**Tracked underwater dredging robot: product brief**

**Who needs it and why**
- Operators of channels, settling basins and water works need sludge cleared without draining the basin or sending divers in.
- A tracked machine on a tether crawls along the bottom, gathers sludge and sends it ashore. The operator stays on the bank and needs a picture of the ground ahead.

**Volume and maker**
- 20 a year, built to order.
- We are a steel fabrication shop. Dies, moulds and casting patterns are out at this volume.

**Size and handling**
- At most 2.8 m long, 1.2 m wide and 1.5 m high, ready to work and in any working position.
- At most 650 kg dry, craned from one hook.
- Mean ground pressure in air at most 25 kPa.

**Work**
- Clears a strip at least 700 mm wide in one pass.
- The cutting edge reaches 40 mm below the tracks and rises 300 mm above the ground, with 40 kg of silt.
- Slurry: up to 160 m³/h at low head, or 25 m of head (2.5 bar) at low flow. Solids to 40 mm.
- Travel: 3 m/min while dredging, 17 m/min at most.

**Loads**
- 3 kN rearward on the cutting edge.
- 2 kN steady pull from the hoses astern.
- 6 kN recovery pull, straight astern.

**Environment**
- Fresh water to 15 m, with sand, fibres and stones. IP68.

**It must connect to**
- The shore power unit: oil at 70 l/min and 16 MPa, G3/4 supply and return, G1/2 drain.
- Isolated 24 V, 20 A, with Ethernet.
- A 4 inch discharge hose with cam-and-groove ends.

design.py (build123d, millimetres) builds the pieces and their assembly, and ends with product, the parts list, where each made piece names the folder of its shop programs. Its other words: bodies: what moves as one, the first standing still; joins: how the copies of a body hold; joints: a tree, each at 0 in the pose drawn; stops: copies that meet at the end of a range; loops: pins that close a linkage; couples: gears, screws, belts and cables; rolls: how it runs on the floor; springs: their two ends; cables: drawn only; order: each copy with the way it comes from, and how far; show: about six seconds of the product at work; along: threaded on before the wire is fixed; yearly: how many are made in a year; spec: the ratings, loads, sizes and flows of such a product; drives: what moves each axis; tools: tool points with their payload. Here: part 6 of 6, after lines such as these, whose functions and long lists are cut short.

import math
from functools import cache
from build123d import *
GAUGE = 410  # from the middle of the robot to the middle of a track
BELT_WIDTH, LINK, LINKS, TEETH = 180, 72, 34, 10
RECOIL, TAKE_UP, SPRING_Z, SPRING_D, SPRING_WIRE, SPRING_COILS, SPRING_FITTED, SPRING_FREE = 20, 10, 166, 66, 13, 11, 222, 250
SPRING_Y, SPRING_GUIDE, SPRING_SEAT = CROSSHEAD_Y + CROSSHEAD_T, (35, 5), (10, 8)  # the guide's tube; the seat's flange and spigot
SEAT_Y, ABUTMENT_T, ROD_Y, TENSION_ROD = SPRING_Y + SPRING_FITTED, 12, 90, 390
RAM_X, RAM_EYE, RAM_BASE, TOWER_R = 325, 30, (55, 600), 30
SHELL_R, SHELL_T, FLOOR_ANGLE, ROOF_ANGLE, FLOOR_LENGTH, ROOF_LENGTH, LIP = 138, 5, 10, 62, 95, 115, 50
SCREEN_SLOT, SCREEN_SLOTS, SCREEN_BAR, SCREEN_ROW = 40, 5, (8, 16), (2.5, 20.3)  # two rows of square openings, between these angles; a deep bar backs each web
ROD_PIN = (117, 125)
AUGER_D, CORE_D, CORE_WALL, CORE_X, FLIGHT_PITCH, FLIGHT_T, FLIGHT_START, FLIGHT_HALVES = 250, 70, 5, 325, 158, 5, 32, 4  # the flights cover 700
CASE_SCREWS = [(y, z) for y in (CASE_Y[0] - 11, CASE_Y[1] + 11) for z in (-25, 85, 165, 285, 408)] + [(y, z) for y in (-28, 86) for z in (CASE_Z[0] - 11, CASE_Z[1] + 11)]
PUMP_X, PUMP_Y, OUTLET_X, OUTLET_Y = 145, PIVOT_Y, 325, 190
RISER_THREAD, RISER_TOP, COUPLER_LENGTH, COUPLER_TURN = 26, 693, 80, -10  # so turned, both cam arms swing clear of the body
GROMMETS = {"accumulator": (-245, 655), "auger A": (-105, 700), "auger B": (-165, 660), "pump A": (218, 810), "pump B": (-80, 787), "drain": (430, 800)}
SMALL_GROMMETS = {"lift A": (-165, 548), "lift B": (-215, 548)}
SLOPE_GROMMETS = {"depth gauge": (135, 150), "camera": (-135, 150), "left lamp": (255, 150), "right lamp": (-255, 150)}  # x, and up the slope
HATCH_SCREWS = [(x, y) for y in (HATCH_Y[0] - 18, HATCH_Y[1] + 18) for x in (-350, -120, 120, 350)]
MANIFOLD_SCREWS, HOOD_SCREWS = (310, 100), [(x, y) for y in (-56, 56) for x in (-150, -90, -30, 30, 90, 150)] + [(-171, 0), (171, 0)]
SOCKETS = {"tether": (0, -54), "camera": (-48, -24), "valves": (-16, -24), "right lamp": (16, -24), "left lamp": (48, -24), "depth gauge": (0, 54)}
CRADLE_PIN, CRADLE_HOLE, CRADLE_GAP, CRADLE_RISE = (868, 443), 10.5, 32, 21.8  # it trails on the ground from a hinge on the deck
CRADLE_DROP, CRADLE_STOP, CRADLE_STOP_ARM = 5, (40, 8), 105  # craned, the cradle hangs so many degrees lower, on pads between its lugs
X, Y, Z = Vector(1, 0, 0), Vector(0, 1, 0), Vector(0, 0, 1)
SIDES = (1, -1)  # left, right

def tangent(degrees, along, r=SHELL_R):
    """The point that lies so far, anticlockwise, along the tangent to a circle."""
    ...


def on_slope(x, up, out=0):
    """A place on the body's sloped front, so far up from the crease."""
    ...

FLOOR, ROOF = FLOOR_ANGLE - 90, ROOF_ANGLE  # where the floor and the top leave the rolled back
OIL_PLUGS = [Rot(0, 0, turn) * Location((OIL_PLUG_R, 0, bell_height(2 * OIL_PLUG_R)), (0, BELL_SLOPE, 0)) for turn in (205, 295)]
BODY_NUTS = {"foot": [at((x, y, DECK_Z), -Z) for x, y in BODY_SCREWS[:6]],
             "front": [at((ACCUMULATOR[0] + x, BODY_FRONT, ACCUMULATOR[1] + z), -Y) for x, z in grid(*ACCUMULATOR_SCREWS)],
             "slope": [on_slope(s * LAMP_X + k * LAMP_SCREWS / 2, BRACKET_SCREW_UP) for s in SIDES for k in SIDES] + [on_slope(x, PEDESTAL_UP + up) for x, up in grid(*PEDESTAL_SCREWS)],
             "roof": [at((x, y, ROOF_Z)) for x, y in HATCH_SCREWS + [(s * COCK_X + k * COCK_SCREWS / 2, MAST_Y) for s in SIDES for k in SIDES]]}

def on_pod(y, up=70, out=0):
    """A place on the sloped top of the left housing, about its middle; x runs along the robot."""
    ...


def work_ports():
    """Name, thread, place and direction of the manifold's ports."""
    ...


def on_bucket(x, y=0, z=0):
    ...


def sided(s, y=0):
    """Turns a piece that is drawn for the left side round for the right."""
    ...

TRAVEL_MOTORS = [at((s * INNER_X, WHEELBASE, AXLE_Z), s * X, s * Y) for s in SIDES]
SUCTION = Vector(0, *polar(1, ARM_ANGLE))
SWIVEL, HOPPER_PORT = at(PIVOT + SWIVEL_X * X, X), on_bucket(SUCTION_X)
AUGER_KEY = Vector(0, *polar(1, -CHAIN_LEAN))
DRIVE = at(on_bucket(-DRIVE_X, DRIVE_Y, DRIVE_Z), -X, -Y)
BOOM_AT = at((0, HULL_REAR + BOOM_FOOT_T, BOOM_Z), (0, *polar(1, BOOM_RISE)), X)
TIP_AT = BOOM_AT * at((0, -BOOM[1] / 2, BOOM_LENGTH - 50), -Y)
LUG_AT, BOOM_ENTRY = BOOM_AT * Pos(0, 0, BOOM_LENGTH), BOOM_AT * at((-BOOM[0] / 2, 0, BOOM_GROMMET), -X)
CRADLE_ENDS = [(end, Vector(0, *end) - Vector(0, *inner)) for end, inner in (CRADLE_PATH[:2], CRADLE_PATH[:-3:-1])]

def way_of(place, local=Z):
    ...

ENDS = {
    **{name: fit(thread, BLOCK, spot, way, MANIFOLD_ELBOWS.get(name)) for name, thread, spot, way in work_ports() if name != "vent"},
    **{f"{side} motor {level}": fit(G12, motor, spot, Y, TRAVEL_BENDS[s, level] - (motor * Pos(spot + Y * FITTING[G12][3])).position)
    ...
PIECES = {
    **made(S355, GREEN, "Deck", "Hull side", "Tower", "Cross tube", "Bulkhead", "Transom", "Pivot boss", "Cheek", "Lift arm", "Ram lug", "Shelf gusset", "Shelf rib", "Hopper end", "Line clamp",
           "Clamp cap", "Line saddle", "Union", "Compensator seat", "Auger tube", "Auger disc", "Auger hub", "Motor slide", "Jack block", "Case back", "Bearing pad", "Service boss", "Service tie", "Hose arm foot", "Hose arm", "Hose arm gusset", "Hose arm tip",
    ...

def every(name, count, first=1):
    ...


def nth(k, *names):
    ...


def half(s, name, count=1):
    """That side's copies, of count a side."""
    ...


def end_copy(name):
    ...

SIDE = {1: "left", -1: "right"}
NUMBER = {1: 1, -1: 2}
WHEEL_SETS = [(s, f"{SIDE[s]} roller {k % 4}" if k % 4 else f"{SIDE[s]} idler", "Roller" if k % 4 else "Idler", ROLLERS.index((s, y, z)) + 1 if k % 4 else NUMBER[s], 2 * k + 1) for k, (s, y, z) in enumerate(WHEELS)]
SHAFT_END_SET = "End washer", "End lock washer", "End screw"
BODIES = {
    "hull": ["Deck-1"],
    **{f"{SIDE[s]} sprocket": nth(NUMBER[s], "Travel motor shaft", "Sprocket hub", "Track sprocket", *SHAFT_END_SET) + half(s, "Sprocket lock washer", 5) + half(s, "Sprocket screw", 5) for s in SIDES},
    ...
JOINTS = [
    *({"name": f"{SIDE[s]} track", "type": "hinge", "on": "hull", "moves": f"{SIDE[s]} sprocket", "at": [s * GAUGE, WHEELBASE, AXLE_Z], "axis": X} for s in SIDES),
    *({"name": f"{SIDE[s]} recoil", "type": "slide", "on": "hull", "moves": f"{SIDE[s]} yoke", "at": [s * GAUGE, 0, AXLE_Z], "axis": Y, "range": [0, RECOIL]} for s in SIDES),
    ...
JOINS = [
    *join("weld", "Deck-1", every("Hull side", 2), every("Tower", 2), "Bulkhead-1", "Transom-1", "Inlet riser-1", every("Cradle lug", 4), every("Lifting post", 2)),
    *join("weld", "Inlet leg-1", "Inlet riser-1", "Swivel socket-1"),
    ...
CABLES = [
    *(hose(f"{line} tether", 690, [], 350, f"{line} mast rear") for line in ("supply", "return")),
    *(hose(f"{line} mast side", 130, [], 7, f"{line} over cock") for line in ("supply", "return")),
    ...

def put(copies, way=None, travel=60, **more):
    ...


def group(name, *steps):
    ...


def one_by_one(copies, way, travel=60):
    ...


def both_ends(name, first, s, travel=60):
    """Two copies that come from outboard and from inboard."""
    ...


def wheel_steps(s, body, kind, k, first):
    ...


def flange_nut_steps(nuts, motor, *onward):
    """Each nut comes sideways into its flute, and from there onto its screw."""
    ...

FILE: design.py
def track_steps(s):
    k, out, name = NUMBER[s], s * X, SIDE[s]
    wheels = [w for w in WHEEL_SETS if w[0] == s]
    return [
        *(wheel_steps(*w) for w in wheels),
        group(f"{name} fork", put(half(s, "Crosshead")), *(put(f"Yoke leg-{2 * k - 1 + i}", way * X) for i, way in enumerate(SIDES)), put(half(s, "Spring guide"), Y), put(half(s, "Recoil spring"), Y, 200),
              put(half(s, "Tension rod"), Y, 260), put(half(s, "Tension nut"), -Y, 30), *one_by_one([*nth(k, "Spring seat", "Seat nut"), f"Adjuster nut-{2 * k - 1}"], Y, 130)),
        put(f"@{name} fork", -Y, 550), put(f"Adjuster nut-{2 * k}", path=[[0, 36, 0], [s * 90, 0, 0]]), put(f"@{name} idler", -Y, 180),
        *(step for first in (4 * k - 3, 4 * k - 1) for step in (*both_ends("Guide bush", first, s, 20), *both_ends("Idler screw", first, s, 40))),
        *(put(f"@{body}", -Z, 110) for _, body, *_ in wheels[1:]), put(half(s, "Inner roller screw", 3), -out, 35),
        group(f"{name} motor", put(nth(k, "Travel motor", "Travel motor shaft")), put(half(s, "Motor plug"), Z, 20), *hose_ends(f"{name} motor B"), *hose_ends(f"{name} motor A")),
        put(f"@{name} motor", -out, 130), put(half(s, "Travel motor screw", 4), out), *flange_nut_steps(half(s, "Travel motor nut", 4), TRAVEL_MOTORS[k - 1], out * -30, Z * -200),
        group(f"{name} wheel", put(half(s, "Sprocket hub")), put(half(s, "Track sprocket"), out), put(half(s, "Sprocket lock washer", 5), out), put(half(s, "Sprocket screw", 5), out)),
        put(f"@{name} wheel", out, 120), *one_by_one(nth(k, *SHAFT_END_SET), out),
        put(half(s, "Track belt"), in_place="wound"),  # an endless band, hung on the sprocket and then lifted over the idler, which is drawn right back
        put(half(s, "Guard spacer", 7), out), put(half(s, "Track guard"), out), put(half(s, "Outer roller screw", 3) + half(s, "Guard screw", 4), out, 80),
    ]


def body_nut_steps():
    first = 1
    for places in BODY_NUTS.values():
        yield put(every("Body nut", len(places), first), -way_of(places[0]), 20)
        first += len(places)


def hose_ends(*starts):
    return [put(end_copy(name), way_of(place), 20) for name, (_, place, _) in ENDS.items() if name.startswith(starts)]


NORMAL = way_of(on_slope(0, 0))
POD_UP = {s: way_of(sided(s) * on_pod(0)) for s in SIDES}
ORDER = [
    put("Hull side-1"), *one_by_one(every("Cross tube", 2), -X, 720), put("Bulkhead-1", -X), put("Transom-1", -X), put("Hull side-2", -X, 100), put("Deck-1", Z, 250),
    *(step for s in SIDES for step in (put(half(s, "Tower"), s * X), put(half(s, "Pivot boss"), s * X, 100), put(half(s, "Pin stop", 2)[0], -s * X))),
    put("Service boss-1", -X),
    group("inlet", put("Inlet riser-1"), put("Inlet leg-1", -X), put("Swivel socket-1", -X)), put("@inlet", -Z, 320),
    *(step for s in SIDES for step in (
        group(f"{SIDE[s]} frame", put(half(s, "Inner track plate")), put(half(s, "Motor rib", 2), -s * X), put(half(s, "Spring abutment"), s * X), put(half(s, "Track bridge"), s * X), put(half(s, "Outer track plate"), s * X),
              *both_ends("Nose rib", 2 * NUMBER[s] - 1, s)),
        put(f"@{SIDE[s]} frame", s * X))),
    put(every("Cradle lug", 4), Z), put(every("Cradle stop", 2), Z), put(every("Lifting post", 2), Z), put(every("Eye block", 4), Z), put(every("Lifting eye", 2), Z), put("Service screw-2", -X, 40),

    group("vessel head", put("Vessel lid-1"), put("Vessel seal-2", -Z, 20), put(every("Lid socket", len(SOCKETS)), Z),
          group("rack", put("Chassis-1"), put(every("Standoff", 4), Y), put(every("Module nut", 6), -Y), *(put(name, Y) for name in nth(1, "PLC", "Tilt sensor", "Leak probe")), put(every("Module screw", 6), Y),
                put("Driver board-1", -Y), put(every("Board screw", 4), -Y)),
          put("@rack", -Z), put(every("Chassis screw", 2), -Z, 20)),
    put("Vessel base-1", Z), put("Vessel seal-1", Z, 20), put("Vessel tube-1", Z), put("@vessel head", Z, 340), put(every("Tie rod", 4), Z, 400), put(every("Tie nut", 4), Z),
    put(every("Tie nut", 2, 6), path=[[0, 0, -20], [0, 100, 0], [0, 0, -350]]), put(["Tie nut-5", "Tie nut-8"], path=[[0, 0, -20], [200, 0, 0]]),
    put("Manifold-1", Z), put(every("Manifold screw", 4), -Z, 30), put(every("Proportional valve", 3) + nth(1, "Auger valve", "Pump valve", "Relief valve"), Z, 120), put("Hood seal-1", Z, 140),
    group("valve hood", put("Valve hood flange-1"), *one_by_one(every("Valve hood wall", 2), Z), put("Valve hood top-1", Z)),
    put("@valve hood", Z, 140), put(every("Valve hood screw", len(HOOD_SCREWS)), Z), put("Cable gland-1", Z),
    put("Lift valve-1", Z), put(every("Lift valve screw", 2), -Z, 30),
    put("Return relief valve-1", X, 20), *hose_ends("left travel B", "right travel B"),
    *(put(end_copy(name), way, 20) for name, _, _, way in work_ports() if name in ENDS and "travel B" not in name), *hose_ends("lift valve"),
    *track_steps(1), *track_steps(-1),

    put("Wear plate-1", Z), put("Volute-1", Z), put(every("Pump screw", 4), -Z, 35),
    group("pump head", put("Pump column-1"), put("Barrier check valve-1", -Z), put("Pump shaft-1", -Z, 170), *(put(nth(k, "Pump bearing inner", "Pump bearing outer"), Z, 160) for k in (1, 2)), put("Pump circlip-1", Z, 130),
          put("Pump locknut-1", Z, 130), put("Coupling key-1", X, 10), put("Pump coupling-1", Z, 110), put("Pump lip seal-1", -Z, 110), put("Face seal rotor-1", -Z, 110),
          group("seal plate", put("Pump back plate-1"), put("Face seal seat-1", Z), put("Seat clamp-1", Z, 20), put(every("Seat screw", 4), Z, 30), put("Back plate seal-1", -Z, 20), put("Column seal-1", Z, 20)), put("@seal plate", -Z, 80),
          put("Impeller key-1", X, 10), put("Impeller-1", -Z), *one_by_one(nth(5, *SHAFT_END_SET), -Z), put("Bleed screw-2", -X, 20), put("Pilot seal-1", Z, 20),
          *(put(copy, way_of(place), 20) for copy, place in zip(every("Oil plug", 2), OIL_PLUGS))),
    put("@pump head", Z, 130), put(every("Column screw", 8), Z), put(nth(1, "Pump motor", "Pump motor cover", "Pump motor shaft") + every("Pump motor handle", 4), Z),
    *(put(half(s, "Pump motor screw"), path=[[0, 0, 40], [0, s * 70, 0]]) for s in SIDES),
    put("Outlet riser-1", Z), put("Outlet coupler-1", Z),

    group("bucket", put("Bucket shell-1"), put("Bucket lip-1", -Y), put("Floor rib-1", Z), put(every("Screen bar", 4), SUCTION), put("Hopper-1", SUCTION),
          *(step for s in SIDES for step in (put(half(s, "Hopper end"), s * X), put(half(s, "Shelf gusset"), SUCTION + Z), put(half(s, "Ram lug", 2), SUCTION + Z), put(half(s, "Lift arm"), SUCTION + Z),
                                             put(half(s, "Cheek") + half(s, "Arm rib"), s * X), put(half(s, "Pin stop", 2)[1], -s * X))),
          put("Port stub-1", SUCTION), put("Shelf-1", Z), put(every("Shelf rib", 2), Z), put(every("Line clamp", 2) + every("Line saddle", 3), Z), put("Compensator seat-1", Z),
          put("Case back-1", -X), put("Bearing pad-1", X), put("Jack block-1", X), *(put(half(s, "Pivot bush"), -s * X) for s in SIDES),
          group("auger", put("Auger tube-1"), *(put(half(s, "Auger hub"), s * X) for s in SIDES),
                *one_by_one(every("Right-hand flight", FLIGHT_HALVES), X, 345), *one_by_one(every("Left-hand flight", FLIGHT_HALVES), -X, 345),
                *(step for s in SIDES for step in (put(half(s, "Flight gusset"), path=[X * s * 10, AUGER_KEY * 110]), put(half(s, "Auger disc"), s * X)))),
          put("@auger", Z / 10 - Y, 320), put("Housing gasket-2", -X),
          *(step for s, shaft in zip(SIDES, ("Idle stub shaft-1", "Drive stub shaft-1")) for step in (
              put(half(s, "Bearing housing"), s * X), put(half(s, "Auger seal"), s * X), put(half(s, "Seal circlip"), s * X), put(shaft, s * X, 130), put(half(s, "Cross pin"), -AUGER_KEY.cross(s * X) * s, 80),
              put(nth(NUMBER[s], "Auger bearing inner", "Auger bearing outer"), s * X, 80), put(half(s, "Auger circlip"), s * X))),
          put("Housing gasket-1", X), put("Bearing cap-1", X), put(every("Cap screw", 4), X), put(["Grease nipple-3", "Grease relief-1"], X, 20),
          put("Auger key-1", AUGER_KEY, 8), put("Bearing retainer-1", -X), put(every("Retainer screw", 4), -X),
          group("auger drive", put("Motor slide-1"), put("Motor gasket-1", X), put(nth(1, "Auger motor", "Auger motor shaft"), X, 100), put(every("Bonded washer", 4), -X), put(every("Auger motor screw", 4), -X, 80),
                *flange_nut_steps(every("Auger motor nut", 4), DRIVE), put("Slide gasket-1", -X, 80)),
          put("@auger drive", X, 80), put(every("Slide washer", 4), X), put(every("Slide screw", 4), X), put(every("Jack screw", 2), Z),
          put(nth(1, "Chain sprocket", "Motor sprocket"), -X), *(put(every(name, 2, 3), -X) for name in SHAFT_END_SET), put("Chain-1", in_place="wound"),
          group("case cover", put("Case flange-1"), *one_by_one(every("Case rim", 2), -X), put("Case lid-1", -X), put("Union-3", Z), put("Union-4", -Z), put("Drain plug-1", -Z)),
          put("Case gasket-1", -X, 80), put("@case cover", -X, 80), put(every("Case screw", len(CASE_SCREWS)), -X),
          group("line", put("Rigid line-1"), *(put(half(s, "Union"), s * X) for s in SIDES)), put("@line", Z), put(every("Clamp cap", 2), Z), put(every("Clamp screw", 4), Z),
          put(nth(1, "Compensator", "Compensator base"), Z), put(every("Compensator screw", 3), path=[[0, 0, -25], [80, 0, 0]]), put("Fill coupling-1", Z, 20), put("Bleed screw-1", X, 20), put("Service tie-1", -X), put(["Service screw-1", "Stow screw-1"], -X, 40), *hose_ends("auger motor", "case", "line", "pot")),
    put("Swivel seal-1", -X, 60), put("Swivel guide ring-1", -X, 50),
    group("swivel", put("Swivel spigot-1"), put("Swivel leg-1", -SUCTION), put("Swivel journal-1", X)), put("@swivel", -X, 60),

    *(put(half(s, "Swivel keeper"), s * Y, 80) for s in SIDES), put("Keeper screw-1", path=[[-18, 0, 0], [0, 110, 0], [0, 0, -300]]), put("Keeper screw-2", path=[[-18, 0, 0], [0, -220, 0]]),
    put(every("Keeper screw", 2, 3), -X, 18),
    put("Suction hose-1", -SUCTION, 80), put(every("Hose clamp", 2), -SUCTION, 220),
    *(put(nth(NUMBER[s], "Ram barrel", "Ram rod"), -Y, 120) for s in SIDES), put("@bucket", -SUCTION, 480),
    *(step for s in SIDES for step in (
        put(half(s, "Pivot pin"), s * X, 130), put(half(s, "Grease nipple"), s * X, 20), put(half(s, "Pivot washer"), -s * X, 30), put(half(s, "Pivot nut"), -s * X, 30),
        put(half(s, "Ram pin", 2)[0], -s * X, 62), put(half(s, "Ram pin", 2)[1], path=[[-s * 62, 0, 0], [0, 50, -35], [0, 0, -220]]), *one_by_one(half(s, "Ram circlip", 2), s * X, 8))),
    *hose_ends("left ram", "right ram"),

    *(group(f"{SIDE[s]} wall", put(f"{SIDE[s].capitalize()} body wall-1"), put(half(s, "Wall nut", 4), -s * X, 20)) for s in SIDES),
    group("body", put("Body front and roof-1"), *body_nut_steps(), put("@left wall", X), put("@right wall", -X), put("Rear body wall-1", Y),
          *(step for s in SIDES for step in (put(half(s, "Side rib", 2), s * X), put(half(s, "Side ledge"), s * X), put(half(s, "Eave"), s * X))),
          *one_by_one(["Mast plate-2", "Mast-1", "Mast plate-1"], Z), put(nth(1, "Shut-off valve", "Return check valve"), Z), put(every("Valve screw", 4), Z), *hose_ends("supply under", "return under")),
    put("@body", Z, 520), put(every("Body screw", 6), -Z, 20), put(every("Rear body screw", 6), Z, 20), put(every("Rear body nut", 6), path=[[0, 0, -20], [0, -110, 0], [0, 0, -380]]),
    put(every("Grommet", len(GROMMETS)) + every("Small grommet", len(SMALL_GROMMETS)), -Y, 12), put(every("Cable grommet", len(SLOPE_GROMMETS)), NORMAL, 12),
    put(every("Lifting eye", 2, 3), Z), put("Accumulator-1", -Y), put(every("Accumulator screw", 4), -Y, 20), *hose_ends("accumulator top", "pump motor", "column"),
    put(every("Lid plug", len(SOCKETS)), Z, 30),
    group("hatch", put("Hatch-1"), put(every("Hatch handle", 2), Z), *(put(half(s, "Hatch end"), s * X) for s in SIDES), put(nth(1, "Beacon", "Depth gauge"), Z), put(every("Instrument nut", 2), -Z)),
    put("@hatch", Z), put(every("Hatch screw", len(HATCH_SCREWS)), Z, 20),
    *(step for s in SIDES for step in (
        group(f"{SIDE[s]} housing", put(half(s, "Side housing")), put(half(s, "Lid nut", 4), -POD_UP[s], 20), put(half(s, "Housing end", 2), -Z, 200), put(half(s, "Housing pad") + half(s, "Housing ear") + half(s, "Housing rail"), POD_UP[s]),
              put(half(s, "Rail block"), POD_UP[s]), group(f"{SIDE[s]} lid", put(half(s, "Housing lid")), put(half(s, "Lid panel"), POD_UP[s])), put(f"@{SIDE[s]} lid", POD_UP[s]), put(half(s, "Lid screw", 4), POD_UP[s])),
        put(f"@{SIDE[s]} housing", s * X, 130), put(half(s, "Housing screw", 4), s * X, 20))),
    put("Junction block-1", Z), put(every("Block screw", 2), -Z, 20), *hose_ends("supply over", "return over", "supply mast", "return mast"),
    group("pedestal", put("Pedestal foot-1"), put("Pedestal-1", Z), put("Pedestal head-1", Z), put("Pedestal pad-1", -Y), put("Camera plate-1", Z)),
    put("@pedestal", NORMAL), put(every("Pedestal screw", 4), NORMAL, 20), put(nth(1, "Camera base", "Camera", "Camera window"), Z), put(every("Camera screw", 4), Z, 30),
    put(every("Lamp bracket", 2), NORMAL), put(every("Bracket screw", 4), NORMAL, 20), put(every("Lamp stirrup", 2), Z), put(every("Stirrup screw", 4), Z, 20),
    *(step for s in SIDES for step in (put(nth(NUMBER[s], "Lamp", "Lamp optics", "Lamp mask", "Lamp glass"), -Y, 80), *both_ends("Tilt screw", 2 * NUMBER[s] - 1, 1, 25))),
    group("hose arm", put("Hose arm foot-1"), put("Hose arm-1", Y), *(put(half(s, "Hose arm gusset") + half(s, "Hose arm doubler"), s * X) for s in SIDES), put("Hose arm tip-1", Z), put("Tether lug-1", way_of(BOOM_AT), 80),
          put("Cable grommet-5", way_of(BOOM_ENTRY), 12), put("Tether block-1", Z),
          put(every("Block screw", 2, 3), -way_of(TIP_AT), 25), put(nth(1, "Quick coupling", "Return nipple", "Drain coupling", "Tether socket"), way_of(BOOM_AT)),
          put("Cable gland-2", -way_of(BOOM_AT), 20), *hose_ends("supply tether", "return tether", "drain tether")),
    group("cradle", put("Cradle floor-1"), *(step for s in SIDES for step in (put(half(s, "Cradle cheek"), s * X), put(half(s, "Cradle tube"), s * X), put(half(s, "Cradle rib"), s * X))),
          *(put(copy, way, 20) for copy, (_, way) in zip(every("Tube plug", 4), CRADLE_ENDS * 2))),
    put("@cradle", Y, 120), *(step for s in SIDES for step in (put(half(s, "Cradle bolt"), s * X, 70), put(half(s, "Cradle nut"), -s * X, 20))),
    put("@hose arm", Y), put(every("Hose arm screw", 4), Y, 45), put(every("Hose arm nut", 4), -Y, 20), put("Hose tail-1", Z),
]

product = {
    "name": "Tracked underwater dredging robot",
    "yearly": 20,
    "pieces": PIECES,
    "bodies": BODIES,
    "joins": JOINS,
    "joints": JOINTS,
    "stops": [stop for s in SIDES for stop in ({"joint": f"{SIDE[s]} recoil", "at": 0, "between": nth(NUMBER[s], "Crosshead", "Tension nut")},
                                               {"joint": f"{SIDE[s]} recoil", "at": RECOIL, "between": nth(NUMBER[s], "Spring guide", "Spring seat")})]
    + [{"joint": "cradle", "at": -CRADLE_DROP, "between": ["Cradle tube-1", "Cradle stop-1"]}, {"joint": "cradle", "at": CRADLE_RISE, "between": ["Cradle floor-1", "Hose arm-1"]}],
    "loops": [{"between": [f"{SIDE[s]} rod", "bucket"], "at": on_bucket(s * RAM_X, *ROD_PIN), "axis": X} for s in SIDES],
    "couples": [*({"follows": body, "drive": f"{SIDE[s]} track", "between": [f"{kind}-{k}", *half(s, "Track sprocket")], "belt": half(s, "Track belt")[0]} for s, body, kind, k, _ in WHEEL_SETS),
                {"follows": "auger motor", "drive": "auger", "between": ["Motor sprocket-1", "Chain sprocket-1"], "belt": "Chain-1"}],
    "springs": [{"copy": half(s, "Recoil spring")[0], "from": [f"{SIDE[s]} yoke", [s * GAUGE, SPRING_Y, SPRING_Z]], "to": ["hull", [s * GAUGE, SEAT_Y, SPRING_Z]]} for s in SIDES],
    "drives": [*({"joint": f"{SIDE[s]} track", "by": nth(NUMBER[s], "Travel motor", "Travel motor shaft"), "rated": 450, "peak": 680, "speed": 142} for s in SIDES),  # 315 cm3 at 10 and 16 MPa; 17 m/min
               {"joint": "lift", "by": ["Ram barrel-1", "Ram rod-1"], "rated": 3000, "peak": 4800, "speed": 9},  # 766 mm2 at 10 and 16 MPa on 0.215 m, twice: both rams lift, and one is named
               {"joint": "auger", "by": ["Auger motor-1", "Auger motor shaft-1"], "rated": 250, "peak": 300, "speed": 720},  # 200 cm3 at 9 and 11 MPa, chain 1:1
               {"joint": "impeller", "by": ["Pump motor-1", "Pump motor shaft-1"], "rated": 60, "peak": 66, "speed": 13200}],  # 28 cm3, 2200 r/min
    "tools": [{"on": "Bucket lip-1", "at": on_bucket(0, *tangent(FLOOR, -FLOOR_LENGTH - LIP)), "payload_kg": 40}],
    "rolls": {"along": -Y, "wheels": []},
    "cables": CABLES,
    "order": ORDER,
    "show": [{"move": {"lift": 25}, "seconds": 1.2},
             {"move": {"lift": -4, "auger": 180, "impeller": 720}, "seconds": 1.4},
             {"light": True, "seconds": 0.3},
             {"move": {"roll": TEETH * LINK, "left track": 360, "right track": 360, "auger": 1080, "impeller": 4320}, "seconds": 2.6, "steady": True},
             {"move": {"lift": 0}, "seconds": 0.6}],
    "spec": {"grams": 500000, "volts": 24, "ip": 68,
             "loads": [{"on": "Tether lug-1", "newtons": 6000, "way": Y}, {"on": "Tether block-1", "newtons": 2000, "way": Y}, {"on": "Bucket lip-1", "newtons": 3000, "way": Y}],  # recovery, hose pull, and the tracks' push
             "flows": [{"of": "water", "bar": 2.5, "in": HOPPER_PORT + SUCTION * 178, "out": [OUTLET_X, OUTLET_Y, RISER_TOP + 150], "bore": SCREEN_SLOT}]},
}
